Schools and small water and food laboratories need a benchtop visible spectrophotometer: an instrument that passes light of one chosen colour through a liquid and shows transmittance, absorbance or concentration. Students share it in lit rooms, for up to eight hours a day. They choose the colour, set zero and full scale, then compare samples. Both hands must be free for loading, and a chosen colour must stay set. Cuvettes get spilled, and the instrument is wiped with water or 70 % ethanol. One person carries it between rooms. It stands on a bench with a shelf above. We expect to sell 3,000 a year.

It must take standard square cuvettes, 12.5 x 12.5 x 45 mm with a 10 mm path, read 15 mm above their base. It must also take a mains lead for an IEC 60320 C14 inlet and a nine-pin serial cable.

| Need | Target or limit |
|---|---|
| Room taken, lids and controls at their furthest, cables aside | 470 wide x 480 deep x 350 mm high |
| Mass | at most 6 kg |
| Wavelengths | at least 400 to 900 nm |
| Width of the band of light | at most 8 nm |
| Wavelength reading | to 3 nm, without a table |
| One loading | zero, a blank and at least two samples, without opening up |
| Hand effort | at most 10 N to push or pull, 0.2 N m to turn |
| Drift after warm-up | at most 1 % transmittance in 10 minutes |
| Spill | 5 ml on controls or samples reaches no live part |
| Power | 230 V, at most 20 W |
| Electrical safety | IEC 61010-1 |
| Works cost | at most 300 EUR |

The designer's answer:

The forces here are small: fingers on controls, and a hand that leans on the top. What can spoil a reading is a shifted beam, stray light or a wet circuit. So I mount lamp, optics and sample space on one steel base and let the cover carry none of them. Its deck does rest on the sample well's rim, so what a leaning hand does to the beam is to be tested.

A double beam would cancel lamp drift, but it needs a beam splitter and a second detector, or a chopper. With 300 EUR to spend I choose a single beam, a regulated 12 V lamp supply and a blank that is easy to measure again.

**One colour from a 10 W lamp**

A concave mirror images the filament on the entrance slit, 50 mm to the lamp and 75 mm to the slit. Unlike a lens, it focuses every colour at the same place. Inside the monochromator a second mirror makes the light parallel, a plane grating spreads it and a third mirror focuses it on the exit slit. The beams cross, so arms of 100 mm fit in a box 154 x 130 mm.

With 1200 lines/mm the spacing is 833 nm, and a 0.7 mm slit passes 833 x 0.7 / 100 = 5.8 nm. A 600-line grating would need slits half as wide for the same band, and would pass half the light.

The two beams at the grating lie 42 degrees apart, so wavelength = 2 x 833 x cos 21 x sin A = 1556 sin A. The required 400 to 900 nm takes A from 14.9 to 35.3 degrees. I carry on to 350 and 1020 nm, 13 to 41 degrees, because a halogen lamp and a silicon diode still work there.

A motor would need a driver, a home sensor and software, so the user turns the grating by hand. A screw and sine bar is the usual alternative. On an 88 mm arm it travels 28 mm between 400 and 900 nm, which is 28 turns of a 1 mm screw and needs a counter. A cam does the whole range in one turn. It is cut to the sine law, so the dial divides evenly at 0.45 degrees per nm. Ticks every 2 nm stand 0.88 mm apart at 56 mm radius, and the cursor's line lies 0.4 mm above them to limit parallax.

The follower moves only 0.058 mm per nm at the short end, so the cam's edge is milled. The follower is eccentric by 2 mm, which trims about 30 nm either way.

A grating also passes shorter wavelengths in its second order. Filters changed by hand would be forgotten, so a second cam on the same shaft swings one of three glasses into the beam, changing at 400 and 620 nm.

The setting must hold against the followers. The filter arm's spring gives about 20 N mm on a ramp and the grating's about 5. A brake spring of 6.3 N/mm, compressed 8.5 mm, presses two faces on the bronze bushes with 54 N. At 6.2 mm mean radius the friction torque is 2 x 54 x 6.2 = 670 N mm times the coefficient: 67 N mm at 0.1 and 134 at 0.2. The followers' 20 + 5 = 25 N mm is less, so the colour stays set.

**Samples, and what gets spilled**

Zero needs an opaque block, so one loading is a block, a blank and two samples: four pockets. A turret would put a second cell in the beam on the far side, unless the detector sat in its middle. I use a straight carriage on two 5 mm stainless rods, with 18 mm pitch and 54 mm stroke. One guide is a round hole and the other a slot, so the carriage doesn't bind. A sprung ball finds each cell. Pockets are 12.66 mm wide at the floor, and a leaf spring presses each cuvette to one wall.

The carriage runs in a black well that drains through the base. The cover's mouth has a lip that hangs inside the well, and a gutter lies under the lid's hinge slot. The knob stands in a dish 10 mm deep. The collar round its shaft rises 1 mm above the deck, so a full dish runs over outward first. The keys are embossed in one foil with no gaps round them, and a bonded pane backs its openings for display and lamps.

The monochromator goes on the left under the dial, the samples on the right. With the lamp in line, the row would be 92 + 154 + 180 = 426 mm before walls. That fits, but it puts the heat beside the dial and leaves the depth behind unused. The lamp therefore goes behind the box, above vents in the base, with the mains parts at the back.

**What 3,000 a year pays for**

Moulds pay where one piece replaces many. The monochromator box, in glass-filled PBT, carries slit seats, mirror posts, bearings and the spigot that centres the well. An aluminium casting would need more machining and a black coat. The bearing bores are reamed in line after moulding. The well is the same material. The carriage is acetal, to slide. The cover is flame-retardant ABS with 3 mm walls, because it encloses mains; folded steel would need separate bosses, lips and collars. Walls are drafted, and bosses are cored.

The base is 1.5 mm steel, punched, folded and powder coated. Small brackets are laser cut and folded, which needs no special dies and asks for bend radii of one thickness. Shafts are turned, and one pattern of brass hub serves arm, cams and dial. I buy the optics, lamp, bushes, enclosed 12 V supply and a C14 inlet that includes fuse and two-pole switch.

The base is fitted first with feet, inlet, earth stud and supplies, then with lamp and condenser. The monochromator is built and closed on the bench, then screwed down. The well, with lenses, detector and carriage, slides onto its spigot. With the lamp lit, the mirrors are set through two ports, which are then plugged. Cover, knob and rod knob come last.

**Against the brief**

- Room: met. It is 426 mm wide over the screw heads and 430 deep with the rod out. The raised lid reaches 124 + 176 = 300 mm.
- Mass: met, 5 kg.
- Wavelengths: met, 350 to 1020 nm. I estimate only 13 nA from the diode at 350 nm against 3 uA at 850, so noise at the violet end is a weak spot.
- Band: to be tested. The slits give 5.8 nm, to which mirror errors add.
- Reading: to be tested against a reference filter. The ticks stand 2 nm apart, but play in the bushes and errors of the cam add to that.
- One loading: met, four pockets.
- Hand effort: to be tested. The knob works out at 134 + 25 = 159 N mm with friction of 0.2; I estimate 4.4 N at the rod and about 4 N at a key.
- Drift, spill, stray room light and IEC 61010-1: to be tested.
- Power: met, 14 W, of which the lamp takes 10.
- Cuvette and mains lead: met, with 12.66 mm pockets, the beam 70 - 55 = 15 mm above their floor and a C14 inlet.
- Serial cable: not shown. The opening is there, but the nine-pin connector isn't in the model yet and must be added.
- Readout: not shown. The processor's program for transmittance, absorbance and concentration is still to come.
- Wiping: to be tested. Ethanol can craze stressed ABS, so cover and lid need a trial under load.
- Cost: not costed. The single beam, hand-set cam, shared hub and bought mains parts serve it. Parts and labour must be priced before release.

Two more weaknesses stay open. The lid stays open by its own weight, but only about 0.1 N at its front edge holds it, so a knock can shut it. It needs a catch, or a stop further back. And a lamp change means taking off the knob, seven screws, the cover and the lamp's hood, which is a technician's job. Either the cover gets a hatch or the buyer must agree to that.

design.py (build123d, millimetres) builds the pieces and their assembly, and ends with product, the parts list, where each made piece names the folder of its shop programs. Its other words: bodies: what moves as one, the first standing still; joins: how the copies of a body hold; joints: a tree, each at 0 in the pose drawn; after: joints that move first; holds_by: the pair that keeps a setting, or hand, or load; loose: taken away before the rest moves; stops: copies that meet at the end of a range; followers: pushed along until they touch; springs: their two ends; order: each copy with the way it comes from, and how far; show: about six seconds of the product at work; pushed: stays until it is moved on; bends: pressed aside as the other moves; yearly: how many are made in a year; spec: the ratings, loads, sizes and flows of such a product; turn: leaves its place by turning; harnesses: wires and cables with their ends, holds and runs, cut to length. Part 1 of 3:

FILE: design.py
"""Benchtop visible spectrophotometer: hand-set grating, 350 to 1020 nm, four-cell changer."""
from functools import cache
from math import acos, asin, atan2, cos, degrees, dist, radians, sin, sqrt, tan

from build123d import *


def polar(r, angle, about=(0, 0)):
    return about[0] + r * cos(radians(angle)), about[1] + r * sin(radians(angle))


def bearing(a, b):
    return degrees(atan2(b[1] - a[1], b[0] - a[0])) % 360


def rise(run, angle):
    return run * tan(radians(angle))


def at(point, z, turn=0):
    return Location((*point, z), (0, 0, turn))


def facing(point, way, x=None):
    return Plane(origin=point, x_dir=x, z_dir=way).location


def spots(place, points):
    """Where the points of a placed piece lie in plan."""
    return [tuple((place * Pos(point)).position)[:2] for point in points]


UP, DOWN = (Align.CENTER, Align.CENTER, Align.MIN), (Align.CENTER, Align.CENTER, Align.MAX)
FLIP, AXIS = Rot(180, 0, 0), (0, 0)
DRAFT, RIB_DRAFT = 1, 0.6
PILOT, BIG_PILOT = 2.3, 2.8  # for 2.9 and 3.5 thread-forming screws
GLASS_PILOT, BIG_GLASS_PILOT = 2.4, 2.9  # the same in glass-filled plastic, at the core pin's tip
SHEET, BOARD_T, CHAMFER = 1.5, 1.6, 0.5

# Cover
WIDTH, DEPTH, RIM, TOP, WALL, EDGE_R = 420, 355, 15, 130, 3, 2.5
NOSE_R, FRONT_LEAN = 38, 4
SLOPE_Y, SLOPE, DECK_Y, CREST_Y, REAR_Z, CONSOLE_RIGHT = 206, 11, 239, 331, 120, 4
PANEL_X, KNOB = -102, (-124, 118)
RECESS_W, RECESS_D, RECESS_R, RECESS_Z, RECESS_LEAN = 110, 76, 13, 120, 15
WINDOW, WINDOW_W, WINDOW_D, WINDOW_T = (-77, KNOB[1]), 26, 21, 1
DIAL_PANE = WINDOW_W + 8, WINDOW_D + 8  # bonded under the window
KNOB_HOLE, COLLAR_TOP = 24, TOP + 1  # the dial's screws are reached through it; a full dish runs over before its collar does
GRIP_W, GRIP_Y, GRIP_Z = 46, 9.5, 100
ROD_X, ROD_Z, NOTCH_W, NOTCH_Y, NOTCH_Z = 79, 32, 32, 9, 43
SIDE_SCREW_Y, SIDE_SCREW_Z = (36, 306), 27
SIDE_SEATS = [facing((side * (WIDTH / 2 - rise(SIDE_SCREW_Z - RIM, DRAFT)), y, SIDE_SCREW_Z), (side, 0, rise(1, DRAFT))) for side in (-1, 1) for y in SIDE_SCREW_Y]
FRONT_SCREWS, FRONT_BOSS_H = [(x, 9) for x in (-150, 0, 150)], 14
REAR_OPENING_W, REAR_OPENING_Z = 370, 110
SIDE_HOLE, SIDE_PAD, SIDE_PAD_W = 5.2, 0.5, 16  # the cover meets the base's flanges only at its screws
RIB_T, RIB_H, RIBS = 2, 17, [(-207, 23, 51, 51), (-207, 12, 195, 195), (-18, -18, 51, 172)]
MOUTH_W, MOUTH_D, DRIP_T, DRIP_Z = 122, 134, 2, 120

# Keypad, in the plane of the console
CONSOLE = facing((PANEL_X, SLOPE_Y, TOP), (0, -sin(radians(SLOPE)), cos(radians(SLOPE))), (1, 0, 0))
OVERLAY, OVERLAY_W, OVERLAY_H, OVERLAY_T = (0, 65), 150, 102, 0.254  # stock foil of 0.010 inch; each key lies just over its switch
LCD, VIEW_W, VIEW_H = (0, 78), 60, 31
PANE, PANE_W, PANE_H, PANE_T, PANE_R = (-6, 80), 84, 46, 1, 1.5  # bonded under the overlay, behind the display's and the lamps' openings
KEYS, KEY_A, KEY_B, KEY_RISE, KEY_FLANK = [(36 * (i - 1.5), 27) for i in range(4)], 11, 8, 0.5, 0.6
MODE_LAMPS, LAMP_HOLE = [(-41.5, 71.5 + 8.7 * i) for i in range(4)], 3.2
PANEL_SCREWS, PANEL_DEPTH, PANEL_PILOT = [(-36, 12), (36, 12), (-66, 104), (66, 104)], 9.8, 7
PANEL_BOARD = (-72, 72, 5, 111)
LCD_PINS = [(2.54 * (i - 9.5) * side, -20.32 * side) for side in (1, -1) for i in range(20)]
SWITCH_PINS, SWITCH_H, KEY_TRAVEL = [(x, y) for y in (2.5, -2.5) for x in (-6.25, 6.25)], 10, 0.3
LED_PINS = [(-1.27, 0), (1.27, 0)]

# Lid
LID_X, LID_W, LID_WALL, LID_TOP, LID_NOSE_R, LID_NOSE_Y, LID_FRONT_Z = 91, 148, 3, 135.5, 40, 44, 107
ROLL_Y, ROLL_R, SLOT_Y = 185, 7, (175.2, 194.3)
HINGE_Y, HINGE_Z, HINGE_SEAT, KNUCKLE_R, LID_OPEN = 181, 124, 5.25, 5.2, 100
LUG_X, LUG_W, EAR_X, EAR_T, TAIL_W, TAIL_T, TAIL_DROP = 62.7, 15, 53, 4, 109, 2.3, 30

# Crossed Czerny-Turner optics
BEAM_Y, BEAM_Z, PATH, FOLD = 103, 70, 80, 24
FOCAL, REACH, CONDENSER_F = 101.6, 100, 30  # a tilted mirror focuses short of its focal length
GROOVE_NM, LOW_NM, HIGH_NM, SET_NM = 1e6 / 1200, 350, 1020, 550
EXIT_SLIT = (0, BEAM_Y)
FOCUSER = polar(REACH, 180, EXIT_SLIT)
GRATING = polar(PATH, FOLD, FOCUSER)
COLLIMATOR = polar(PATH, 270 - FOLD, GRATING)
ENTRY_SLIT = polar(REACH, 90, COLLIMATOR)
CONDENSER = polar(75, 90, ENTRY_SLIT)
LAMP = polar(50, 270 + FOLD, CONDENSER)
SLIT_W, SLIT_H, SLIT_PLATE, SLIT_T = 0.7, 2.5, 10, 0.3  # a band of about 6 nm
MIRROR_D, MIRROR_T, GRATING_W, GRATING_T = 25, 4, 20, 6
MOUNT_W, MOUNT_SCREWS, MOUNT_Z = 26, [(11, -8), (11, 8)], 53
MIRRORS = [at(FOCUSER, MOUNT_Z, FOLD / 2), at(COLLIMATOR, MOUNT_Z, 90 - FOLD / 2)]
CELL_D, CELL_T, CELL_RIM, CELL_GAP, MIRROR_SPRING, MIRROR_SPRING_L = 27, 5.5, 1, 2, (8, 0.8), 6
CELL_SEAT, CELL_POCKET, CELL_POCKET_H = 25.5, 8.2, MIRROR_SPRING_L - CELL_GAP
TILT_SCREWS = [polar(8, angle) for angle in (90, 210, 330)]
MIRROR_BACK = facing((-MIRROR_T, 0, BEAM_Z - MOUNT_Z), (1, 0, 0), (0, 1, 0))

# Monochromator box
BOX_X, BOX_Y, BOX_UNDER, BOX_FLOOR, BOX_TOP, BOX_WALL = (-141, 13), (34, 163.7), 45, 48, 86, 2.8
PARTITION, BOX_LID_T, BOX_GROOVE = (-1.7, 1.2), 2.5, 2.5
BOX_LEAN, PORT_D, SPIGOT_D, SPIGOT_X = rise(BEAM_Z - BOX_UNDER, RIB_DRAFT), 20, 20, 17.5
PORTS = [facing((BOX_X[0] + BOX_LEAN, FOCUSER[1] - rise(FOCUSER[0] - BOX_X[0], FOLD / 2), BEAM_Z), (-1, 0, rise(1, RIB_DRAFT))),
         facing((COLLIMATOR[0] - rise(COLLIMATOR[1] - BOX_Y[0], FOLD / 2), BOX_Y[0] + BOX_LEAN, BEAM_Z), (0, -1, rise(1, RIB_DRAFT)))]  # behind the mirrors' screws
TRAP, TRAP_W, TRAP_D, TRAP_Z, TRAP_T, TRAP_GATE = (-5.5, BEAM_Y), 37, 39, 36.8, 1, (26, 3.6)
TRAP_SCREWS = [(0, -21.5), (0, 21.5)]
BOX_LEGS = [(-105, 53), (-62, 152), (5.7, 53), (5.7, 152)]
BOX_POSTS = [(x, y) for x in (-128, -13) for y in (57, 151)]
BUSH_D, BUSH_FLANGE, BUSH_BORE, BOSS_D = 12, 2, 11.96, 17
CAM_BOSS, GRATING_BOSS = (BOX_UNDER, 89), (32.6, 50)
BEARINGS = (KNOB, CAM_BOSS), (GRATING, GRATING_BOSS)

# Wavelength drive
BORE, SHAFT_D, FLAT, SHAFT_TOP, RELIEF = 8, 7.97, 2.5, 131, (1.5, 0.3)
HUB_D, HUB_H, HUB_SCREW_R, HUB_SCREW_ANGLES = 24, 8, 8, (60, 180, 300)
DEGREES_PER_NM, END_NM = 0.45, (LOW_NM - 4, HIGH_NM + 4)  # the stops lie just beyond the scale
KNOB_RANGE = [DEGREES_PER_NM * (nm - SET_NM) for nm in END_NM]
FLAT_ANGLE = 180 - sum(KNOB_RANGE) / 2  # the stop stands on the +x side
STOP_D, STOP_SCREW_HEAD = 11, 7
STOP = polar((STOP_D + STOP_SCREW_HEAD) / 2 / sin(radians(FLAT_ANGLE + KNOB_RANGE[0])), 0, KNOB)
CAM_T, PIN_D, PIN_HOLE, ARM_T, ARM_L, ARM_START, ARM_TAIL = 4, 4, 3.96, 2, 88, 10.5, 25
ECCENTRIC, FOLLOWER_AF, FOLLOWER_COLLAR, FOLLOWER_H = 2, 8, 2.5, 7.3  # turning it trims the wavelength by 30 nm either way
FOLLOWER_PILOT, FOLLOWER_RELIEF, FOLLOWER_STUD, FOLLOWER_HOLE, ARM_SCREW_HOLE = 1.3, 1.2, 4.6, 4.1, 3.2
CAM_HUB_Z = BOX_UNDER - BUSH_FLANGE - HUB_H
CAM_Z = CAM_HUB_Z - 2 * CAM_T
ARM_Z = GRATING_BOSS[0] - BUSH_FLANGE - 0.2 - HUB_H - ARM_T
TABLE_Z, DIAL_HUB_Z, DIAL_D, DIAL_T = GRATING_BOSS[1] + BUSH_FLANGE, 104, 124, 1
GRATING_STEM, GRATING_LEDGE = TABLE_Z - ARM_Z, BEAM_Z - GRATING_W / 2 - TABLE_Z
SHAFT_L, SHAFT_TAP = SHAFT_TOP - CAM_Z, 8
WASHER_Z = CAM_BOSS[1] + BUSH_FLANGE
SHAFT_FLATS = [(CAM_HUB_Z + 0.5 - CAM_Z, CAM_HUB_Z + HUB_H - 0.5 - CAM_Z), (WASHER_Z - 0.5 - CAM_Z, SHAFT_L)]
SCREW_SEAT, SCREW_SEAT_W, SCREW_SEAT_Z = 1.7, 4.2, DIAL_HUB_Z + HUB_H / 2 - CAM_Z
TICK_R, SLOT_ARC = DIAL_D / 2 - 6, 14
TICKS = [(-DEGREES_PER_NM * (nm - SET_NM), 4 + 4 * (nm % 10 == 0) + 4 * (nm % 50 == 0)) for nm in range(LOW_NM, HIGH_NM + 1, 2)]  # angle and length
CURSOR_Z, CURSOR_X, CURSOR_W, CURSOR_SCREWS = DIAL_HUB_Z + HUB_H + DIAL_T + 0.4, (-15, 55), 24, [(37, 0), (49, 0)]  # from the middle of the window
FILTER_PIVOT, FILTER_ARM_Z, FILTER_LEVER, FILTER_RHO, FILTER_TAIL = (-92, BEAM_Y), 37.6, 32, 21, 35
FLAG_X, FILTER_W, FILTER_H, FILTER_T, FILTER_CHANGES, FILTER_RAMP = 3.8, 8, 14, 2, (400, 620), 20
FILTER_STEP = degrees(asin(FILTER_W / (FLAG_X + ARM_T - FILTER_PIVOT[0])))
SPRING_Z, SPRING_L, ANCHOR_L, NECK = 30, 46, 12, 2.4
ARM_SPRING, BRAKE_SPRING = (6, 0.5), (14, 1.4)  # outside and wire
BRAKE_L = DIAL_HUB_Z - WASHER_Z - SHEET
STOP_TOP, CURSOR_POSTS = DIAL_HUB_Z + HUB_H / 2 + 2, spots(Pos(WINDOW), CURSOR_SCREWS)
KNOB_D, KNOB_TAPER, KNOB_Z, KNOB_H, KNOB_GRIP, FLUTES = 43, 4, 121, 17, 14.5, 28
CAP_D, CAP_H, POINTER = 36, 3, 30
TONGUES, TONGUE_W, TONGUE_T, TONGUE_L, BARB, BARB_Z = (30, 150, 270), 6, 1.1, 8, 0.45, -6.1


def grating_tilt(nm):
    """The grating equation, with 90 - 2 FOLD degrees between the two beams."""
    return degrees(asin(nm / (2 * GROOVE_NM * cos(radians(45 - FOLD)))))


def arm_angle(nm):
    return bearing(GRATING, KNOB) + ARM_START + grating_tilt(HIGH_NM) - grating_tilt(nm)


GRATING_ANGLE, ARM_ANGLE = 225 - grating_tilt(SET_NM), arm_angle(SET_NM)
PIVOT_SPAN = dist(FILTER_PIVOT, KNOB)
LEVER_ANGLE = bearing(FILTER_PIVOT, KNOB) + degrees(acos((FILTER_LEVER**2 + PIVOT_SPAN**2 - FILTER_RHO**2) / (2 * FILTER_LEVER * PIVOT_SPAN)))
STEM_FLAT_ANGLE, STEM_FLAT_L = GRATING_ANGLE + 180, ARM_T + HUB_H - 1
ARM_PINS, FILTER_PINS = [(ARM_L - ECCENTRIC, 0), (0, ARM_TAIL)], [polar(FILTER_LEVER, LEVER_ANGLE), (FILTER_TAIL, 0)]
HOOKS = [(polar(ARM_TAIL, ARM_ANGLE + 90, GRATING), ARM_ANGLE), (polar(FILTER_TAIL, 0, FILTER_PIVOT), 270)]
ANCHORS = [polar(SPRING_L + PIN_D, way, hook) for hook, way in HOOKS]

# Sample well and cell changer
FLOOR = RIM + SHEET
WELL_W, WELL_D, WELL_WALL = 132, 144, 2.5
WELL_SCREWS = [(LID_X + x, BEAM_Y + y) for x in (-52, 52) for y in (-55, 55)]
GUTTER_Y, GUTTER_W, GUTTER_D, GUTTER_Z = BEAM_Y + WELL_D / 2, 151, 38.5, 91
DOWNPIPE, DRAIN, DRAIN_Z, SPIGOT_WAY = (135, 197), (ROD_X, BEAM_Y), RIM - 3, 3  # the carriage always shades the drain
LENS_D, LENS_EDGE, LENS_F, GLASS_INDEX = 20, 1.6, 25, 1.517  # the beam is 5 x 7 in the cuvette and 14 high at the second lens
LENS_X, SNOUT_X, DETECTOR_SCREW, SHIELD_W, SHIELD_H, SHIELD_T = (23, 160), (14.8, 185), 20, 26, 6, 0.5
RING_H, RING_WALL, RING_LEAD, SEAL_D, SEAL_BORE, SEAL_T = 3, 1, 0.2, 26.4, 20.2, 3
CELLS, CELL_PITCH, CUVETTE, CUVETTE_H, POCKET, POCKET_H, BEAM_HEIGHT = 4, 18, 12.5, 45, 12.66, 22, 15
STROKE = (CELLS - 1) * CELL_PITCH
CELL_Y = [CELL_PITCH * i - STROKE / 2 for i in range(CELLS)]
HOLDER_W, HOLDER_FLOOR, HOLDER_SCREWS = 48, 3, [(-19, 0), (19, 0)]
CARRIAGE_Z, CARRIAGE_W, CARRIAGE_H = BEAM_Z - BEAM_HEIGHT - HOLDER_FLOOR, 56, 25
CARRIAGE_L = WELL_D - 2 * WELL_WALL - 2 * rise(TOP - CARRIAGE_Z, DRAFT) - STROKE  # the well's walls stop it
CARRIAGE = at((ROD_X, BEAM_Y + STROKE / 2), CARRIAGE_Z)
CELL_SEATS = [CARRIAGE * Pos(0, y + (POCKET - CUVETTE) / 2, HOLDER_FLOOR) for y in CELL_Y]
ROD_D, GUIDE_X, GUIDE_SPAN, GUIDE_END, CLIP_GROOVE, CLIP_SLOT, CLIP_T = 5, (-20, 20), 141, 3, 3.2, 0.7, 0.6
PULL_D, PULL_BORE, NOSE_Y = 6, 6.4, 13.5
ROD_SEAT_Y = BEAM_Y + STROKE / 2 - CARRIAGE_L / 2 + rise(CARRIAGE_Z - ROD_Z, DRAFT)
ROD_KNOB_Y, ROD_KNOB_L, ROD_KNOB_D, ROD_NECK_D, ROD_THREAD, ROD_RELIEF = 3, 22, 14, 7, 7, 1.5
ROD_L = ROD_SEAT_Y - ROD_KNOB_Y
ROD_KNOB_TAP, FLARE, FLARE_R = 9, (5, 19), 35
DETENT_X, BALL_D, RAIL_Z, DETENT_LIFT, DETENT_FLANK, DETENT_SPRING = 9.5, 5, 42, 1, 30, (4.6, 0.45)
DETENT = (ROD_X + DETENT_X, BEAM_Y)
BALL_Z = RAIL_Z - BALL_D / 2 + DETENT_LIFT
DETENT_L = BALL_Z - 1.7 - FLOOR - WELL_WALL
LEAF_W, LEAF_T, LEAF_H, LEAF_LEAN, LEAF_FOOT, LEAF_BITE = 8, 0.5, 19, 2.8, 7, 0.6
LEAF_Z, PEG_Y, PEG_D, PEG_HEAD, PEG_HEAD_H = 0.9, 3.3, 2.4, 4, 0.7
LEAF_SEATS = [Pos(0, y + POCKET / 2 - CUVETTE, LEAF_Z) for y in CELL_Y]

# Base, lamp house and electrics
BASE_X, BASE_FRONT, BASE_REAR = WIDTH / 2 - WALL - SIDE_PAD - 0.1, 4, 349
FLANGE_Y, FLANGE_Z, BACK_W, BACK_Z = (12, 340), 38, 396, 113
FEET = [(x, y) for x in (-180, 180) for y in (35, 322)] + [(15, 35), (36, 184)]  # the last two take what leans on the well straight to the bench
INLET_X, INLET_Z, INLET_W, INLET_H, PORT_W, PORT_H = -150, 55, 27.5, 47.5, 33, 15
INLET = facing((INLET_X, BASE_REAR, INLET_Z), (0, 1, 0), (-1, 0, 0))
ROCKER_Y, POLES, CONTACT_X = 14, (-3.5, 3.5), 4
INLET_TABS = {"L": (-7, -15.5), "N": (7, -15.5), "E": (0, -11.5)}
INLET_TABS |= {f"{pole} {end}": (x, ROCKER_Y + y) for pole, y in zip("LN", POLES) for end, x in (("in", CONTACT_X), ("out", -CONTACT_X))}
MAINS_UNIT, EARTH = at((-50, 295), FLOOR, 180), (-135, 268)
MAINS_SCREWS = [(-27.5, 0), (27.5, 0)]
MAINS_TERMINALS = {name: (32, 7.62 * (i - 2) - 3.5) for i, name in enumerate(("L", "N", "E", "0V", "12V"))}
SUPPLY, SUPPLY_BOARD = at((85, 315), RIM + 10), (-45, 45, -32, 32)
SUPPLY_SCREWS = [(x, y) for x in (-40, 40) for y in (-27, 24)]
PORT_Z = SUPPLY.position.Z + BOARD_T + 6.3
DETECTOR, DETECTOR_BOARD = facing((SNOUT_X[1] + BOARD_T, BEAM_Y, BEAM_Z), (-1, 0, 0), (0, 1, 0)), (-26, 46, -18, 18)
DETECTOR_SCREWS = [(-DETECTOR_SCREW, 0), (DETECTOR_SCREW, 0)]
DETECTOR_BUS = ["+5V", "GND", "SDA", "SCL"]
PANEL_BUS = [*DETECTOR_BUS, "TXD", "RXD"]
TIES, BRIDGE = [(-50, 261, 0), (14, 292, 90), (18, 259, 0), (180, 205, 90), (140, 255, 0)], (22, 5, 3.5)
FLOOR_VENTS = [(-62, 182 + 8 * i) for i in range(4)] + [(-50 + 34 * k, 328 + 8 * i) for k in (-1, 0, 1) for i in range(2)]
BACK_VENTS, VENT_L, VENT_W = [(-100 + 9 * i, 82) for i in range(16)], 28, 4
FILAMENT, SOCKET_H, SOCKET_SINK, SOCKET_SCREWS, LAMP_POST_X, LAMP_W, BRACKET_T = 14.5, 10, 5, [(0, -6), (0, 6)], 18, 28, 3
SOCKET_Z = BEAM_Z - FILAMENT - SOCKET_H
SOCKET = at(LAMP, SOCKET_Z)
LAMP_FOOT_SCREWS, LAMP_CLAMP_Y, LAMP_CLAMP_Z = [(LAMP_POST_X + 13, y) for y in (-7, 7)], (-7, 7), 33
CONDENSER_SEAT = at(CONDENSER, FLOOR, 270 + FOLD / 2)
HOOD, HOOD_W, HOOD_D, HOOD_H, HOOD_T, HOOD_SCREWS = at((-36, 210), FLOOR), 92, 82, 74, 1, [(-54, 20), (54, 20)]
BASE_NUTS = spots(at(LAMP, 0), LAMP_FOOT_SCREWS) + spots(CONDENSER_SEAT, MOUNT_SCREWS) + spots(HOOD, HOOD_SCREWS)
BASE_HOLES = {4: [*BOX_LEGS, EARTH], 4.6: WELL_SCREWS + FRONT_SCREWS, 3.4: spots(MAINS_UNIT, MAINS_SCREWS), 4.2: spots(SUPPLY, SUPPLY_SCREWS) + BASE_NUTS,
              18: [(DOWNPIPE[0] + 1.5, DOWNPIPE[1]), (DRAIN[0] + 3.5, DRAIN[1])]}
COLLAR_H, CORNER, BASE_NOTCH = 1.3, 4, (NOTCH_W + 2 * WALL + 2, NOTCH_Y + WALL + 1)

ROCKER_PIVOT, ROCKER_TILT, ROCKER_HEEL, TRUNNION_D, TRUNNION_SPAN = Pos(0, ROCKER_Y, 2), 9, (8.2, -3), 1.2, 14.6
STEM_W, STEM_L, PLUNGER_D, PLUNGER_L, PLUNGER_TRAVEL, ROCKER_PLAY = 9.2, 10, 2.6, 6, 0.6, 0.1
FULCRUM, BLADE_TILT, BLADE_L, BLADE_W, BLADE_T, BLADE_HORN = 12, 11, 12, 4.4, 0.5, 4.5
CONTACT_D, CONTACT_H, PRONG, CHAMBER_L, CHAMBER_W, CHAMBER_DEPTH = 2, 0.4, 0.8, 14, 6, 15
PRONGS = [(0, side * BLADE_W / 2) for side in (-1, 1)]
PLUNGER_REACH = (FULCRUM * cos(radians(BLADE_TILT)) - BLADE_T - PLUNGER_D / 2) / cos(radians(ROCKER_TILT + BLADE_TILT)) + PLUNGER_D / 2
ROCKER_SPRING, ROCKER_SPRING_L = (2.5, 0.3), PLUNGER_REACH - PLUNGER_L
ROCKER = INLET * ROCKER_PIVOT * Rot(Y=-ROCKER_TILT)
PLUNGER_SEATS = [ROCKER * Pos(0, y, -ROCKER_SPRING_L) for y in POLES]
BLADE_SEATS = [INLET * ROCKER_PIVOT * Pos(0, y, -FULCRUM) * Rot(Y=BLADE_TILT) for y in POLES]


def on_console(point, depth=0):
    return CONSOLE * Pos(*point, -depth)


def middle(x0, x1, y0, y1):
    return (x0 + x1) / 2, (y0 + y1) / 2


def pad(w, d, r, z0, z1, draft=DRAFT):
    """A block from z0 to z1 that narrows by its draft on the way."""
    with BuildPart() as part:
        with BuildSketch(Plane((0, 0, z0), (1, 0, 0), (0, 0, z1 - z0))):
            RectangleRounded(w, d, r) if r else Rectangle(w, d)
        extrude(amount=abs(z1 - z0), taper=draft)
    return part.part


def post(d, z0, z1, draft=RIB_DRAFT):
    """A round boss or core pin from its root at z0 to its tip at z1, where it is d across."""
    return Solid.make_cone(d / 2 + rise(abs(z1 - z0), draft), d / 2, abs(z1 - z0), Plane((0, 0, z0), (1, 0, 0), (0, 0, z1 - z0)))


def strip(plane, points, t, width, r=None):
    """Sheet bent along the points, which lie on its right-hand face; r is the inside radius."""
    with BuildPart() as part:
        with BuildSketch(plane):
            with BuildLine():
                left = [(b[0] - a[0]) * (c[1] - b[1]) > (b[1] - a[1]) * (c[0] - b[0]) for a, b, c in zip(points, points[1:], points[2:])]
                FilletPolyline(*points, radius=[(r or t) + t * turn for turn in left])
                offset(amount=t, side=Side.LEFT)
            make_face()
        extrude(amount=width / 2, both=True)
    return part.part


def turned(*outline):
    """The outline, as radius and z, turned about the z axis."""
    with BuildPart() as part:
        with BuildSketch(Plane.XZ):
            Polygon(*outline, align=None)
        revolve(axis=Axis.Z)
    return part.part


def make_ring(outside, bore, h):
    return turned((bore / 2, 0), (outside / 2, 0), (outside / 2, h), (bore / 2, h))


# ---- Housing


@cache
def envelope(inset):
    """The cover's outer form, less inset all round: a deck across the width and the console on its left."""
    rear = (DEPTH - rise(REAR_Z - RIM, DRAFT), REAR_Z)
    with BuildPart() as form:
        for crest, right in ((DECK_Y, WIDTH / 2), (CREST_Y, CONSOLE_RIGHT + rise(TOP - RIM, DRAFT))):
            with BuildPart():
                with BuildSketch(Plane.YZ) as side:
                    Polygon((-rise(RIM, FRONT_LEAN), 0), (DEPTH + rise(RIM, DRAFT), 0), rear, (crest, TOP + rise(crest - SLOPE_Y, SLOPE)), (SLOPE_Y, TOP), (rise(TOP - RIM, FRONT_LEAN), TOP), align=None)
                    fillet(side.vertices().sort_by(Axis.X)[1], NOSE_R)
                    offset(amount=-inset, kind=Kind.INTERSECTION)
                extrude(amount=WIDTH, both=True)
                with Locations(((right - WIDTH / 2) / 2, DEPTH / 2)):
                    add(pad(right + WIDTH / 2 - 2 * inset, 2 * DEPTH, 0, RIM, 2 * TOP), mode=Mode.INTERSECT)
    return form.part


def hollows(grow=0):
    """The dish round the knob, and the scoop under the lid's front edge."""
    return [pad(RECESS_W + 2 * grow, RECESS_D + 2 * grow, RECESS_R + grow, TOP, RECESS_Z - grow, RECESS_LEAN).moved(Pos(PANEL_X, KNOB[1])),
            pad(GRIP_W + 2 * grow, 2 * (GRIP_Y + grow), 3 + grow, TOP, GRIP_Z - grow).moved(Pos(LID_X, 0))]


def rod_notch(grow=0):
    return pad(NOTCH_W + 2 * grow, 2 * (NOTCH_Y + grow), 3 + grow, RIM, NOTCH_Z + grow).moved(Pos(ROD_X, 0))


def wall_openings():
    """The slot for the pull rod, and the opening that leaves the base's rear panel free."""
    with BuildPart() as openings:
        for x, y, w, z, r in ((ROD_X, NOTCH_Y, PULL_D + 2, ROD_Z + 4, 3), (0, DEPTH, REAR_OPENING_W, REAR_OPENING_Z, 5)):
            with BuildSketch(Plane.XZ.offset(-y)) as opening:
                with Locations((x, RIM)):
                    Trapezoid(w, z - RIM, 90 - DRAFT, align=(Align.CENTER, Align.MIN))
                fillet(opening.vertices().group_by(Axis.Y)[-1], r)
            extrude(amount=7, both=True)
    return openings.part


def side_pads():
    with BuildPart() as pads:
        with Locations(*[(0, y) for y in SIDE_SCREW_Y]):
            add(pad(2 * WIDTH, SIDE_PAD_W + 4, 0, 2 * TOP, RIM, RIB_DRAFT))
        add(pad(WIDTH - 2 * (WALL + SIDE_PAD), 2 * DEPTH, 0, RIM, 2 * TOP), mode=Mode.SUBTRACT)
    return pads.part


def mouth(grow):
    return pad(MOUTH_W + 2 * grow, MOUTH_D + 2 * grow, 1.5 + grow, TOP, DRIP_Z).moved(Pos(LID_X, BEAM_Y))


def hinge_seat(x, way):
    """A third of a lug's bore, open up or down so that the mould forms it."""
    with BuildPart() as seat:
        with BuildSketch(Plane.YZ.offset(x)):
            with Locations((HINGE_Y, HINGE_Z)):
                Circle(HINGE_SEAT / 2)
                Polygon(*[(side * (HINGE_SEAT / 2 + rise(z, DRAFT)), way * z) for side, z in ((-way, 0), (way, 0), (way, 7), (-way, 7))], align=None)
        extrude(amount=LUG_W / 6, both=True)
    return seat.part


def hinge_seats(way):
    return [hinge_seat(LID_X + side * LUG_X + third * LUG_W / 3, way) for side in (-1, 1) for third in ((0,) if way > 0 else (-1, 1))]


@cache
def make_cover():
    with BuildPart() as cover:
        add(envelope(0))
        fillet([e for x in (0, -1) for e in cover.faces().sort_by(Axis.X)[x].edges() if e.center().Z > RIM + 1], EDGE_R)
        with BuildPart(mode=Mode.SUBTRACT):
            add(envelope(WALL))
            add([*hollows(WALL), rod_notch(WALL), side_pads(), mouth(DRIP_T)], mode=Mode.SUBTRACT)  # the drip lip hangs inside the well, whose rim carries the deck
        add([*hollows(), rod_notch(), wall_openings()], mode=Mode.SUBTRACT)
        dish = [e for e in cover.edges() if abs(e.center().X - PANEL_X) < RECESS_W / 2 + 0.1 and abs(e.center().Y - KNOB[1]) < RECESS_D / 2 + 0.1]
        fillet([e for e in dish if min(abs(e.center().Z - z) for z in (TOP, RECESS_Z)) < 0.01], 3)
        with Locations(KNOB):
            add(post(KNOB_HOLE + 4, RECESS_Z, COLLAR_TOP))
            add(post(KNOB_HOLE, RECESS_Z - WALL, COLLAR_TOP), mode=Mode.SUBTRACT)
        with BuildSketch(Plane.XY.offset(RECESS_Z)):
            with Locations(WINDOW):
                RectangleRounded(WINDOW_W, WINDOW_D, 1)
        extrude(amount=-WALL, mode=Mode.SUBTRACT)
        for x0, x1, y0, y1 in RIBS:
            with Locations(middle(x0, x1, y0, y1)):
                add(pad(x1 - x0 or RIB_T, y1 - y0 or RIB_T, 0, TOP - WALL, TOP - WALL - RIB_H, RIB_DRAFT))
        add(mouth(0), mode=Mode.SUBTRACT)
        with Locations((LID_X, sum(SLOT_Y) / 2, TOP)):  # slot for the lid's hinge, over the well's gutter
            Box(LID_W + 0.4, SLOT_Y[1] - SLOT_Y[0], WALL, align=DOWN, mode=Mode.SUBTRACT)
        for side in (-1, 1):  # hinge lugs
            with BuildSketch(Plane.YZ.offset(LID_X + side * LUG_X)):
                with Locations((HINGE_Y, HINGE_Z)):
                    Circle(KNUCKLE_R)
                    deck = TOP - HINGE_Z
                    Polygon((-KNUCKLE_R, 0), AXIS, polar(KNUCKLE_R, 55), (0, deck), (-8, deck), (-8, deck - WALL), (-KNUCKLE_R - 0.1, deck - WALL), align=None)
            extrude(amount=LUG_W / 2, both=True)
        add(hinge_seats(1) + hinge_seats(-1), mode=Mode.SUBTRACT)
        with Locations(on_console(OVERLAY)):
            add(pad(OVERLAY_W + 0.8, OVERLAY_H + 0.8, 3.4, 0, -OVERLAY_T, 15), mode=Mode.SUBTRACT)
        with Locations(on_console(PANE)):
            add(pad(PANE_W + 1.2, PANE_H + 1.2, 1.6, 0, -OVERLAY_T - PANE_T, 15), mode=Mode.SUBTRACT)
        with BuildSketch(Plane.XY.offset(TOP - WALL)):
            with Locations(*spots(on_console(AXIS, 2), [LCD])):
                RectangleRounded(VIEW_W + 2, VIEW_H + 2, 1)
            with Locations(*spots(on_console(AXIS, 1.5), KEYS)):
                Ellipse(KEY_A - KEY_FLANK, KEY_B - KEY_FLANK)
            with Locations(*spots(on_console(AXIS, 2), MODE_LAMPS)):
                Circle(2.2)
        extrude(amount=30, mode=Mode.SUBTRACT)
        with BuildPart():  # bosses for the panel board
            with Locations(*[on_console(screw, PANEL_DEPTH).position for screw in PANEL_SCREWS]):
                add(post(6.5, PANEL_DEPTH - 1.8, -2, DRAFT))
            split(bisect_by=Plane(CONSOLE).offset(-PANEL_DEPTH))
        with Locations(*[on_console(screw, PANEL_DEPTH) for screw in PANEL_SCREWS]):
            Cylinder(PILOT / 2, PANEL_PILOT, align=UP, mode=Mode.SUBTRACT)
        with Locations(*FRONT_SCREWS):
            add(post(7.5, FLOOR + FRONT_BOSS_H, FLOOR))
            with Locations((0, -4.5)):
                add(pad(2.4, 4, 0, FLOOR + FRONT_BOSS_H, FLOOR, RIB_DRAFT))
            add(post(BIG_PILOT - 0.1, FLOOR, FLOOR + FRONT_BOSS_H), mode=Mode.SUBTRACT)
        with Locations(*[Location((x, y, SIDE_SCREW_Z), (0, 90, 0)) for x in (-WIDTH / 2, WIDTH / 2) for y in SIDE_SCREW_Y]):
            Cylinder(SIDE_HOLE / 2, 4 * WALL, mode=Mode.SUBTRACT)
    return cover.part


def lid_form(inset):
    """The lid's outer form, less inset: flat on top, round over the nose and at the rear."""
    with BuildPart() as form:
        with BuildSketch(Plane.YZ):
            with Locations((LID_NOSE_Y, LID_TOP - LID_NOSE_R)):
                Circle(LID_NOSE_R - inset)
            with Locations((ROLL_Y, LID_TOP - ROLL_R)):
                Circle(ROLL_R - inset)
            with Locations((LID_NOSE_Y, LID_TOP - inset)):
                Rectangle(ROLL_Y - LID_NOSE_Y, LID_NOSE_R, align=(Align.MIN, Align.MAX))
        extrude(amount=WIDTH, both=True)
        with Locations((LID_X, BEAM_Y)):
            add(pad(LID_W - 2 * inset, DEPTH, 0, LID_FRONT_Z, 2 * TOP), mode=Mode.INTERSECT)
    return form.part


def tail_tip():
    """From the hinge, with the lid shut: the edge that meets the well's rear wall when it is open."""
    meets = GUTTER_Y + rise(TOP - HINGE_Z + TAIL_DROP, RIB_DRAFT) - HINGE_Y, -TAIL_DROP
    return polar(dist(AXIS, meets), bearing(AXIS, meets) + LID_OPEN)


def under_lid(x, width, *outline):
    """A drafted web that hangs from the lid; its outline is taken from the hinge."""
    with BuildPart() as web:
        with BuildSketch(Plane.YZ.offset(x)):
            with Locations((HINGE_Y, HINGE_Z)):
                add(list(outline))
        extrude(amount=width, both=True)
        with Locations((x, HINGE_Y)):
            add(pad(width, 100, 0, LID_TOP, HINGE_Z - 10, RIB_DRAFT), mode=Mode.INTERSECT)
    return web.part


def make_lid():
    (y, z), rear, deck = tail_tip(), ROLL_Y + ROLL_R - HINGE_Y, TOP - HINGE_Z
    tail = Polygon((rear - 3.4, deck + 1), (rear - 3.2, -3.3), (y, z), (y + 0.1, z + TAIL_T), (rear, 0.7), (rear - 0.2, deck), (rear - 1, deck + 1), align=None)
    ear = Polygon((-KNUCKLE_R - 0.2, deck + 3), (-KNUCKLE_R, 0), polar(KNUCKLE_R, 285), (rear - 3, -3.2), (rear - 3, deck + 3), align=None), Circle(KNUCKLE_R)
    with BuildPart() as lid:
        add(lid_form(0))
        sides = [f for f in lid.faces() if abs(f.normal_at().X) > 0.9]
        fillet([e for f in sides for e in f.edges() if e.center().Z > LID_FRONT_Z + 5 and (e.center().Z > LID_TOP - ROLL_R or e.center().Y < LID_NOSE_Y)], 1.5)
        add([lid_form(LID_WALL), envelope(0)], mode=Mode.SUBTRACT)
        with BuildPart():  # the lip that drops into the mouth and keeps the light out
            with Locations((LID_X, BEAM_Y)):
                w, d = MOUTH_W - 2, MOUTH_D - 4
                add(pad(w, d, 3, LID_TOP, TOP - 6))
                add(pad(w - 3, d - 3, 1.5, TOP - 6, LID_TOP), mode=Mode.SUBTRACT)
            add(lid_form(1), mode=Mode.INTERSECT)
        add([under_lid(LID_X, TAIL_W, tail), *[under_lid(LID_X + side * EAR_X, EAR_T, *ear) for side in (-1, 1)]])
        with Locations(Location((LID_X, HINGE_Y, HINGE_Z), (0, 90, 0))):
            Cylinder(HINGE_SEAT / 2, LID_W, mode=Mode.SUBTRACT)
    return lid.part


def make_base():
    brim = BASE_X - rise(FLANGE_Z - RIM, DRAFT)
    with BuildPart() as base:
        with Locations((0, BASE_FRONT, RIM)):
            Box(2 * (BASE_X - CORNER), BASE_REAR - CORNER - BASE_FRONT, SHEET, align=(Align.CENTER, Align.MIN, Align.MIN))
        add(strip(Plane.XZ.offset(-sum(FLANGE_Y) / 2), [(-brim, FLANGE_Z), (-BASE_X, RIM), (BASE_X, RIM), (brim, FLANGE_Z)], SHEET, FLANGE_Y[1] - FLANGE_Y[0]))
        add(strip(Plane.YZ, [(FLANGE_Y[1], RIM), (BASE_REAR, RIM), (BASE_REAR, BACK_Z)], SHEET, BACK_W))
        with BuildSketch(Plane.XY.offset(RIM)):
            for d, points in BASE_HOLES.items():
                with Locations(*points):
                    Circle(d / 2)
            with Locations(*FLOOR_VENTS):
                SlotOverall(VENT_L, VENT_W)
            with Locations((ROD_X, 0)):
                Rectangle(BASE_NOTCH[0], 2 * BASE_NOTCH[1])
        extrude(amount=SHEET, mode=Mode.SUBTRACT)
        with BuildSketch(Plane.XZ.offset(-BASE_REAR)):
            with Locations((INLET_X, INLET_Z)):
                Rectangle(INLET_W, INLET_H)  # IEC C14 inlet with fuse and switch
            with Locations((SUPPLY.position.X, PORT_Z)):
                Rectangle(PORT_W, PORT_H)  # nine-pin D-sub
            with Locations(*BACK_VENTS):
                SlotOverall(VENT_L, VENT_W, rotation=90)
        extrude(amount=SHEET, mode=Mode.SUBTRACT)
        with Locations(*[at(foot, FLOOR) for foot in FEET], *[seat * Pos(Z=BASE_X - SHEET - WIDTH / 2) * FLIP for seat in SIDE_SEATS]):  # tapped collars
            Cylinder((4 + SHEET) / 2, 2 * COLLAR_H)
            Cylinder(2, 4 * SHEET, mode=Mode.SUBTRACT)
        with Locations(*[at(tie[:2], RIM, tie[2]) for tie in TIES]):  # bridges for cable ties
            for z, mode in ((SHEET, Mode.ADD), (0, Mode.SUBTRACT)):
                add(bridge(z), mode=mode)
    return base.part


def bridge(z):
    length, width, h = BRIDGE
    with BuildPart() as part:
        with BuildSketch(Plane.XZ):
            with Locations((0, z)):
                Trapezoid(length, h, 45, align=(Align.CENTER, Align.MIN))
        extrude(amount=width / 2, both=True)
    return part.part


def key_pillows(z):
    """The four embossed keys, standing on z."""
    with BuildPart() as pillow:
        for height, less in ((0, 0), (KEY_RISE, KEY_FLANK)):
            with BuildSketch(Plane.XY.offset(z + height)):
                Ellipse(KEY_A - less, KEY_B - less)
        loft()
    return [pillow.part.moved(Pos(key)) for key in KEYS]


def make_overlay():
    """One foil, open at the display and the lamps; each key is pressed through it onto its switch."""
    with BuildPart() as overlay:
        with BuildSketch():
            with Locations(OVERLAY):
                RectangleRounded(OVERLAY_W, OVERLAY_H, 3)
            with Locations(LCD):
                RectangleRounded(VIEW_W, VIEW_H, 1, mode=Mode.SUBTRACT)
            with Locations(*MODE_LAMPS):
                Circle(LAMP_HOLE / 2, mode=Mode.SUBTRACT)
        extrude(amount=OVERLAY_T)
        add(key_pillows(OVERLAY_T))
        add(key_pillows(0), mode=Mode.SUBTRACT)
    return overlay.part


def make_display_window():
    with BuildPart() as pane:
        with BuildSketch():
            RectangleRounded(PANE_W, PANE_H, PANE_R)
        extrude(amount=PANE_T)
    return pane.part


def make_dial_window():
    with BuildPart() as pane:
        with BuildSketch():
            RectangleRounded(*DIAL_PANE, PANE_R)
        extrude(amount=WINDOW_T)
    return pane.part


def make_cursor(line=True):
    """Stands on the monochromator, with its index line on the face next to the dial."""
    with BuildPart() as cursor:
        with BuildSketch():
            with Locations((sum(CURSOR_X) / 2, 0)):
                RectangleRounded(CURSOR_X[1] - CURSOR_X[0], CURSOR_W, 2)
            with Locations(*CURSOR_SCREWS):
                Circle(1.6, mode=Mode.SUBTRACT)
        extrude(amount=WINDOW_T)
        if line:
            Box(WINDOW_W, 0.2, 0.3, align=UP, mode=Mode.SUBTRACT)
    return cursor.part


def at_tongues(width, *outline):
    """The outline, as radius and z, turned about the axis and kept over this width at each of the cap's tongues."""
    heights = [z for _, z in outline]
    tongue = turned(*outline) & Pos(CAP_D / 2, 0) * pad(12, width, 0, max(heights), min(heights))
    return [tongue.moved(Rot(Z=angle)) for angle in TONGUES]


def d_hole(play):
    with BuildSketch() as hole:
        Circle(BORE / 2 + play)
        split(bisect_by=Plane.YZ.offset(FLAT + play), keep=Keep.BOTTOM)
    return hole.sketch


def make_knob():
    web, r, seat = SHAFT_TOP - KNOB_Z, CAP_D / 2 + 0.05, KNOB_H - CAP_H
    with BuildPart() as knob:
        Cone(KNOB_D / 2, KNOB_D / 2 - rise(KNOB_H, KNOB_TAPER), KNOB_H, align=UP)
        with PolarLocations(KNOB_D / 2 + 1.1, FLUTES):
            Cylinder(1.6, 3 * KNOB_H, rotation=(0, -KNOB_TAPER, 0), mode=Mode.SUBTRACT)
        add(turned((0, 0), (r + 0.75, 0), (r + 0.5, seat + BARB_Z - 0.1), (r + 0.05, seat + BARB_Z + 0.5), (r, web + 2), (0, web + 2)), mode=Mode.SUBTRACT)  # the cap's barbs catch under this ramp
        add(post(14, web + 2, web - KNOB_GRIP))
        with Locations((0, 0, KNOB_H)):
            Cylinder(r, CAP_H, align=DOWN, mode=Mode.SUBTRACT)
            Cylinder(4, KNOB_H - web - 2, align=DOWN, mode=Mode.SUBTRACT)
        with Locations(Rot(Z=POINTER - FLAT_ANGLE)):
            add(at_tongues(TONGUE_W + 0.6, (r - 2, web + 2), (r, web + 2), (r, seat), (r - 2, seat)), mode=Mode.SUBTRACT)
        with BuildSketch(Plane.XY.offset(web - KNOB_GRIP)):
            add(d_hole(rise(KNOB_GRIP, 0.5)))
        extrude(amount=KNOB_GRIP, taper=0.5, mode=Mode.SUBTRACT)
        Hole(1.7)
    return knob.part


def make_knob_cap():
    r = CAP_D / 2
    with BuildPart() as cap:
        Cone(r, r - rise(CAP_H, DRAFT), CAP_H, align=UP)
        add(post(2 * (r - TONGUE_T - 0.4), 0, 1.4, DRAFT), mode=Mode.SUBTRACT)
        add(at_tongues(TONGUE_W, (r - TONGUE_T - 0.1, 0), (r - TONGUE_T, -TONGUE_L), (r - 0.2, -TONGUE_L), (r + BARB, BARB_Z - 0.2), (r + BARB, BARB_Z), (r + 0.06, BARB_Z + 0.5), (r, 0)))
        with Locations((0, 0, CAP_H)):
            Box(24, 1, 0.3, align=DOWN, mode=Mode.SUBTRACT)  # pointer line
        with Locations((0, CAP_D / 2)):
            Box(3, 4.4, CAP_H, align=UP, mode=Mode.SUBTRACT)  # a blade prises it out here
    return cap.part


# ---- Monochromator


def chamber(x0, x1, inset, z0, z1, r):
    return pad(x1 - x0, BOX_Y[1] - BOX_Y[0] - 2 * inset, r, z0, z1, RIB_DRAFT).moved(Pos(middle(x0, x1, *BOX_Y)))


def slit_seats():
    return [facing((*ENTRY_SLIT, BEAM_Z), (0, 1, 0), (1, 0, 0)), facing((*EXIT_SLIT, BEAM_Z), (1, 0, 0), (0, 1, 0))]


def slit_port():
    """The seat of a slit plate, the way to it and the hole behind it."""
    with BuildPart() as port:
        add(pad(SLIT_PLATE + 0.8, SLIT_PLATE + 0.8, 0.8, SPIGOT_X, 0))
        Cylinder(3, 3, align=DOWN)
    return port.part


def light_trap():
    """A skirt with a baffle round the filter arm's way in; the trap plate closes it from below."""
    with BuildPart() as trap:
        add(pad(TRAP_W, TRAP_D, 3, BOX_UNDER, TRAP_Z))
        with Locations(*TRAP_SCREWS):
            add(post(6.5, BOX_UNDER, TRAP_Z))
            add(post(GLASS_PILOT, TRAP_Z, BOX_UNDER), mode=Mode.SUBTRACT)
        for x, w in ((-9.5, 14), (8, 17)):
            with Locations((x, 0)):
                add(pad(w, TRAP_D - 4, 1, TRAP_Z, BOX_UNDER), mode=Mode.SUBTRACT)
        with Locations((-TRAP_W / 2, 0)):
            add(pad(TRAP_W + 4, TRAP_GATE[0], 0, TRAP_Z, TRAP_Z + TRAP_GATE[1]), mode=Mode.SUBTRACT)
    return trap.part.moved(Pos(TRAP))

def make_box(ports=True):
    with BuildPart() as box:
        add(chamber(*BOX_X, 0, BOX_UNDER, BOX_TOP, 6))
        add(chamber(BOX_X[0] + BOX_WALL, PARTITION[0], BOX_WALL, BOX_TOP, BOX_FLOOR, 3.2), mode=Mode.SUBTRACT)
        add(chamber(PARTITION[1], BOX_X[1] - BOX_WALL, BOX_WALL, BOX_TOP, BOX_FLOOR, 3.2), mode=Mode.SUBTRACT)
        with Locations(((PARTITION[1] + BOX_X[1] - BOX_WALL) / 2, BEAM_Y, BOX_UNDER)):
            Box(8, 32, BOX_FLOOR - BOX_UNDER, align=UP, mode=Mode.SUBTRACT)  # the filter arm comes up here
        add(light_trap())
        with Locations(slit_seats()[1]):  # the spigot centres the well's lenses on the exit slit
            add(post(SPIGOT_D, BOX_X[1] - 1, SPIGOT_X))
            add(post(SPIGOT_D - 4, SPIGOT_X, BOX_X[1]), mode=Mode.SUBTRACT)
        if ports:
            with Locations(*PORTS):
                Cylinder(PORT_D / 2, 3 * BOX_WALL, mode=Mode.SUBTRACT)
        with Locations(*slit_seats()):
            add(slit_port(), mode=Mode.SUBTRACT)
        for points, root, tip, far in ((BOX_LEGS, BOX_UNDER, FLOOR, BOX_FLOOR), (BOX_POSTS, BOX_FLOOR, BOX_TOP, BOX_UNDER)):
            step = tip + (13 if tip < root else -10)
            with Locations(*points):
                add(post(8.4, root, tip))
                add([post(4.6, far, step), post(BIG_GLASS_PILOT if tip < root else GLASS_PILOT, step, tip)], mode=Mode.SUBTRACT)
        for centre, (low, high) in BEARINGS:  # reamed in line, 0.07 under the bushes as sold
            with Locations(centre):
                add([post(BOSS_D, BOX_FLOOR, high), post(BOSS_D, BOX_FLOOR, low)])
                Cylinder(BUSH_BORE / 2, high, align=UP, mode=Mode.SUBTRACT)
        with Locations(*[seat * Pos(Z=-MOUNT_Z) for seat in MIRRORS]):
            with Locations((-7, 0)):
                add(pad(2.4, MOUNT_W - 4, 0, BOX_FLOOR, MOUNT_Z))
            with Locations(*MOUNT_SCREWS):
                add(post(6.5, BOX_FLOOR, MOUNT_Z))
                add(post(GLASS_PILOT, MOUNT_Z, BOX_UNDER), mode=Mode.SUBTRACT)
        with Locations(FILTER_PIVOT):
            add(post(14, BOX_UNDER, FILTER_ARM_Z + ARM_T + 0.2))
            add(post(10, FILTER_ARM_Z, BOX_UNDER), mode=Mode.SUBTRACT)
            add(post(6.5, BOX_UNDER, FILTER_ARM_Z))
            add(post(GLASS_PILOT, BOX_FLOOR, FILTER_ARM_Z), mode=Mode.SUBTRACT)
        with Locations(*ANCHORS):
            add(post(8, BOX_UNDER, SPRING_Z + 3.5))
            with Locations((0, 0, SPRING_Z)):
                Cylinder(PIN_D / 2, BOX_UNDER - SPRING_Z, align=UP, mode=Mode.SUBTRACT)
    return box.part


def make_box_lid():
    top, rim = BOX_TOP + BOX_LID_T, BOX_TOP - BOX_GROOVE
    with BuildPart() as lid:
        add(chamber(BOX_X[0] - 2, BOX_X[1] + 2, -2, rim, top, 8))
        with BuildPart(mode=Mode.SUBTRACT):  # a groove takes the box's walls
            add(chamber(*BOX_X, 0, rim, BOX_TOP, 6))
            add(chamber(BOX_X[0] + BOX_WALL + 0.4, PARTITION[0] - 0.4, BOX_WALL + 0.4, BOX_TOP, rim, 3), mode=Mode.SUBTRACT)
            add(chamber(BOX_X[0] + BOX_WALL + 2, PARTITION[0] - 2, BOX_WALL + 2, rim, BOX_TOP, 1.4))
        with Locations(STOP):  # the stop screw meets this tower at both ends of the scale
            add([pad(1.8, 44, 0, top, top + 9, RIB_DRAFT), post(STOP_D - 2 * rise(2, RIB_DRAFT), top, STOP_TOP)])
            add(post(STOP_D - 5, BOX_TOP, STOP_TOP - BOX_LID_T), mode=Mode.SUBTRACT)
        with Locations(*CURSOR_POSTS):
            add(post(7.5, top, CURSOR_Z))
            add([post(4, BOX_TOP, CURSOR_Z - 9), post(GLASS_PILOT, CURSOR_Z - 9, CURSOR_Z)], mode=Mode.SUBTRACT)
        with Locations((*KNOB, top)):
            Hole(BOSS_D / 2 + 0.25)
        with Locations(*[(*p, top) for p in BOX_POSTS]):
            Hole(1.7)
    return lid.part


def make_trap_plate():
    with BuildPart() as plate:
        with BuildSketch():
            RectangleRounded(TRAP_W, TRAP_D + 13, 7)
            with Locations(*TRAP_SCREWS):
                Circle(1.7, mode=Mode.SUBTRACT)
        extrude(amount=TRAP_T)
    return plate.part


def make_slit():
    with BuildPart() as slit:
        with BuildSketch():
            RectangleRounded(SLIT_PLATE, SLIT_PLATE, 0.6)
            Rectangle(SLIT_W, SLIT_H, mode=Mode.SUBTRACT)
        extrude(amount=SLIT_T)
    return slit.part


def mirror_bracket(seat_z, room=0):
    back = -MIRROR_T - room - SHEET
    with BuildPart() as mount:
        add(strip(Plane.XZ, [(back, BEAM_Z - seat_z + MIRROR_D / 2), (back, 0), (18, 0)], SHEET, MOUNT_W))
        with BuildSketch():
            with Locations(*MOUNT_SCREWS):
                SlotOverall(6, 3.4)  # sets focus and aim
        extrude(amount=SHEET, mode=Mode.SUBTRACT)
    return mount.part


def make_mirror_mount():
    with BuildPart() as mount:
        add(mirror_bracket(MOUNT_Z, CELL_T + CELL_GAP))
        with Locations(*[MIRROR_BACK * Pos(screw) for screw in TILT_SCREWS]):
            Hole(1.7)
    return mount.part


def make_mirror_cell():
    """Three screws draw it against a spring. They set tilt, aim and focus from outside the shut box, with the lamp lit."""
    r, seat, pocket, floor = CELL_D / 2, CELL_SEAT / 2, CELL_POCKET / 2, CELL_POCKET_H - CELL_T
    with BuildPart() as cell:
        add(turned((0, floor), (pocket, floor), (pocket, -CELL_T), (r, -CELL_T), (r, CELL_RIM), (seat, CELL_RIM), (seat, 0), (0, 0)))
        with Locations(*TILT_SCREWS):
            Hole(1.5)
    return cell.part


def make_mirror_spring():
    return coil(*MIRROR_SPRING, MIRROR_SPRING_L)


def make_condenser_mount():
    return mirror_bracket(FLOOR)


def make_grating_shaft():
    r, head, top, (wide, deep) = SHAFT_D / 2, GRATING_W / 2, GRATING_LEDGE + GRATING_W, RELIEF
    with BuildPart() as shaft:
        add(turned((0, -GRATING_STEM), (r - CHAMFER, -GRATING_STEM), (r, CHAMFER - GRATING_STEM), (r, -wide), (r - deep, -wide), (r - deep, 0), (head, 0), (head, top), (0, top)))
        with Locations((-GRATING_T, 0, GRATING_LEDGE)):  # the ruled face lies on the axis
            Box(2 * head, 2 * head, GRATING_W, align=(Align.MIN, Align.CENTER, Align.MIN), mode=Mode.SUBTRACT)
        with Locations((-FLAT, 0, -GRATING_STEM)):  # the flat, parallel to the grating, clocks the hub
            Box(r, SHAFT_D, STEM_FLAT_L, align=(Align.MAX, Align.CENTER, Align.MIN), mode=Mode.SUBTRACT)
    return shaft.part


def make_camshaft():
    r = SHAFT_D / 2
    with BuildPart() as shaft:
        add(turned((0, 0), (r - CHAMFER, 0), (r, CHAMFER), (r, SHAFT_L - CHAMFER), (r - CHAMFER, SHAFT_L),
                   (1.5, SHAFT_L), (1.5, SHAFT_L - SHAFT_TAP), (1.25, SHAFT_L - SHAFT_TAP), (1.25, SHAFT_L - SHAFT_TAP - 2), (0, SHAFT_L - SHAFT_TAP - 2.75)))
        for low, high in SHAFT_FLATS:
            with Locations((FLAT, 0, low)):
                Box(r, SHAFT_D, high - low, align=(Align.MIN, Align.CENTER, Align.MIN), mode=Mode.SUBTRACT)
        with Locations((SCREW_SEAT, 0, SCREW_SEAT_Z)):  # the stop screw's tip sits here and holds the dial's hub against the brake spring
            Box(r, SHAFT_D, SCREW_SEAT_W, align=(Align.MIN, Align.CENTER, Align.CENTER), mode=Mode.SUBTRACT)
    return shaft.part


def hub_screws(turn=0):
    return [polar(HUB_SCREW_R, angle + turn) for angle in HUB_SCREW_ANGLES]


def make_hub():
    with BuildPart() as hub:
        Cylinder(HUB_D / 2, HUB_H, align=UP)
        chamfer(hub.edges().filter_by(GeomType.CIRCLE), CHAMFER)
        Hole(BORE / 2)
        with Locations(*hub_screws()):
            Cylinder(1.5, HUB_H, align=UP, mode=Mode.SUBTRACT)
        with Locations(facing((0, 0, HUB_H / 2), (1, 0, 0))):
            Cylinder(2, HUB_D, align=UP, mode=Mode.SUBTRACT)
    return hub.part


def on_cam(point, nm):
    """Where a follower's centre lies on a cam that is turned to this wavelength."""
    return polar(dist(KNOB, point), bearing(KNOB, point) - DEGREES_PER_NM * (nm - SET_NM))


def cam_point(nm):
    before, here, after = (on_cam(polar(ARM_L, arm_angle(n), GRATING), n) for n in (nm - 1, nm, nm + 1))
    return polar(PIN_D / 2, bearing(before, after) - 90, here)


def cam_plate(outline):
    with BuildPart() as cam:
        with BuildSketch():
            add(outline)
            Circle(BORE / 2, mode=Mode.SUBTRACT)
            with Locations(*hub_screws(FLAT_ANGLE)):
                Circle(1.7, mode=Mode.SUBTRACT)
        extrude(amount=CAM_T)
    return cam.part


def make_cam():
    """Cut to the grating's sine law, so that the dial is evenly divided."""
    points = [cam_point(LOW_NM - 15 + (HIGH_NM - LOW_NM + 40) * i / 28) for i in range(29)]
    with BuildSketch() as outline:
        with BuildLine():
            for i in range(0, 28, 2):
                ThreePointArc(*points[i:i + 3])
            Line(points[-1], points[0])
        make_face()
        fillet([v for v in outline.vertices() if min(dist((v.X, v.Y), p) for p in (points[0], points[-1])) < 0.01], 3.5)
    return cam_plate(outline.sketch)


def make_filter_cam():
    """Three dwells, one for each filter."""
    limits = LOW_NM - 30, *FILTER_CHANGES, HIGH_NM + 30
    with BuildSketch() as outline:
        with BuildLine():
            dwells = []
            for i in range(3):
                pin = polar(FILTER_LEVER, LEVER_ANGLE + (i - 1) * FILTER_STEP, FILTER_PIVOT)
                first, last = limits[i] + FILTER_RAMP * (i > 0), limits[i + 1] - FILTER_RAMP * (i < 2)
                dwells.append([polar(dist(KNOB, pin) - PIN_D / 2, bearing(AXIS, on_cam(pin, nm))) for nm in (first, (first + last) / 2, last)])
            for dwell, following in zip(dwells, dwells[1:] + dwells):
                ThreePointArc(*dwell)
                Line(dwell[-1], following[0])
        make_face()
        fillet(outline.vertices(), 4)
    return cam_plate(outline.sketch)


def lever(hub_r, *ends):
    """The flat of a lever: a round hub with a tapered arm to each end."""
    with BuildSketch() as flat:
        for end in ends:
            with BuildSketch():
                with Locations(Location((0, 0), bearing(AXIS, end))):
                    lean = degrees(acos((hub_r - 5) / dist(AXIS, end)))
                    near, far = polar(hub_r, lean), polar(5, lean, (dist(AXIS, end), 0))
                    Polygon((near[0], -near[1]), (far[0], -far[1]), far, near, align=None)
                Circle(hub_r)
                with Locations(end):
                    Circle(5)
    return flat.sketch


def make_grating_arm():
    with BuildPart() as arm:
        with BuildSketch():
            add(lever(HUB_D / 2 + 1, *ARM_PINS))
            Circle(BORE / 2 + 0.1, mode=Mode.SUBTRACT)
            with Locations(*hub_screws(STEM_FLAT_ANGLE - ARM_ANGLE)):
                Circle(ARM_SCREW_HOLE / 2, mode=Mode.SUBTRACT)
            for pin, d in zip(ARM_PINS, (FOLLOWER_HOLE, PIN_HOLE)):
                with Locations(pin):
                    Circle(d / 2, mode=Mode.SUBTRACT)
        extrude(amount=ARM_T)
    return arm.part
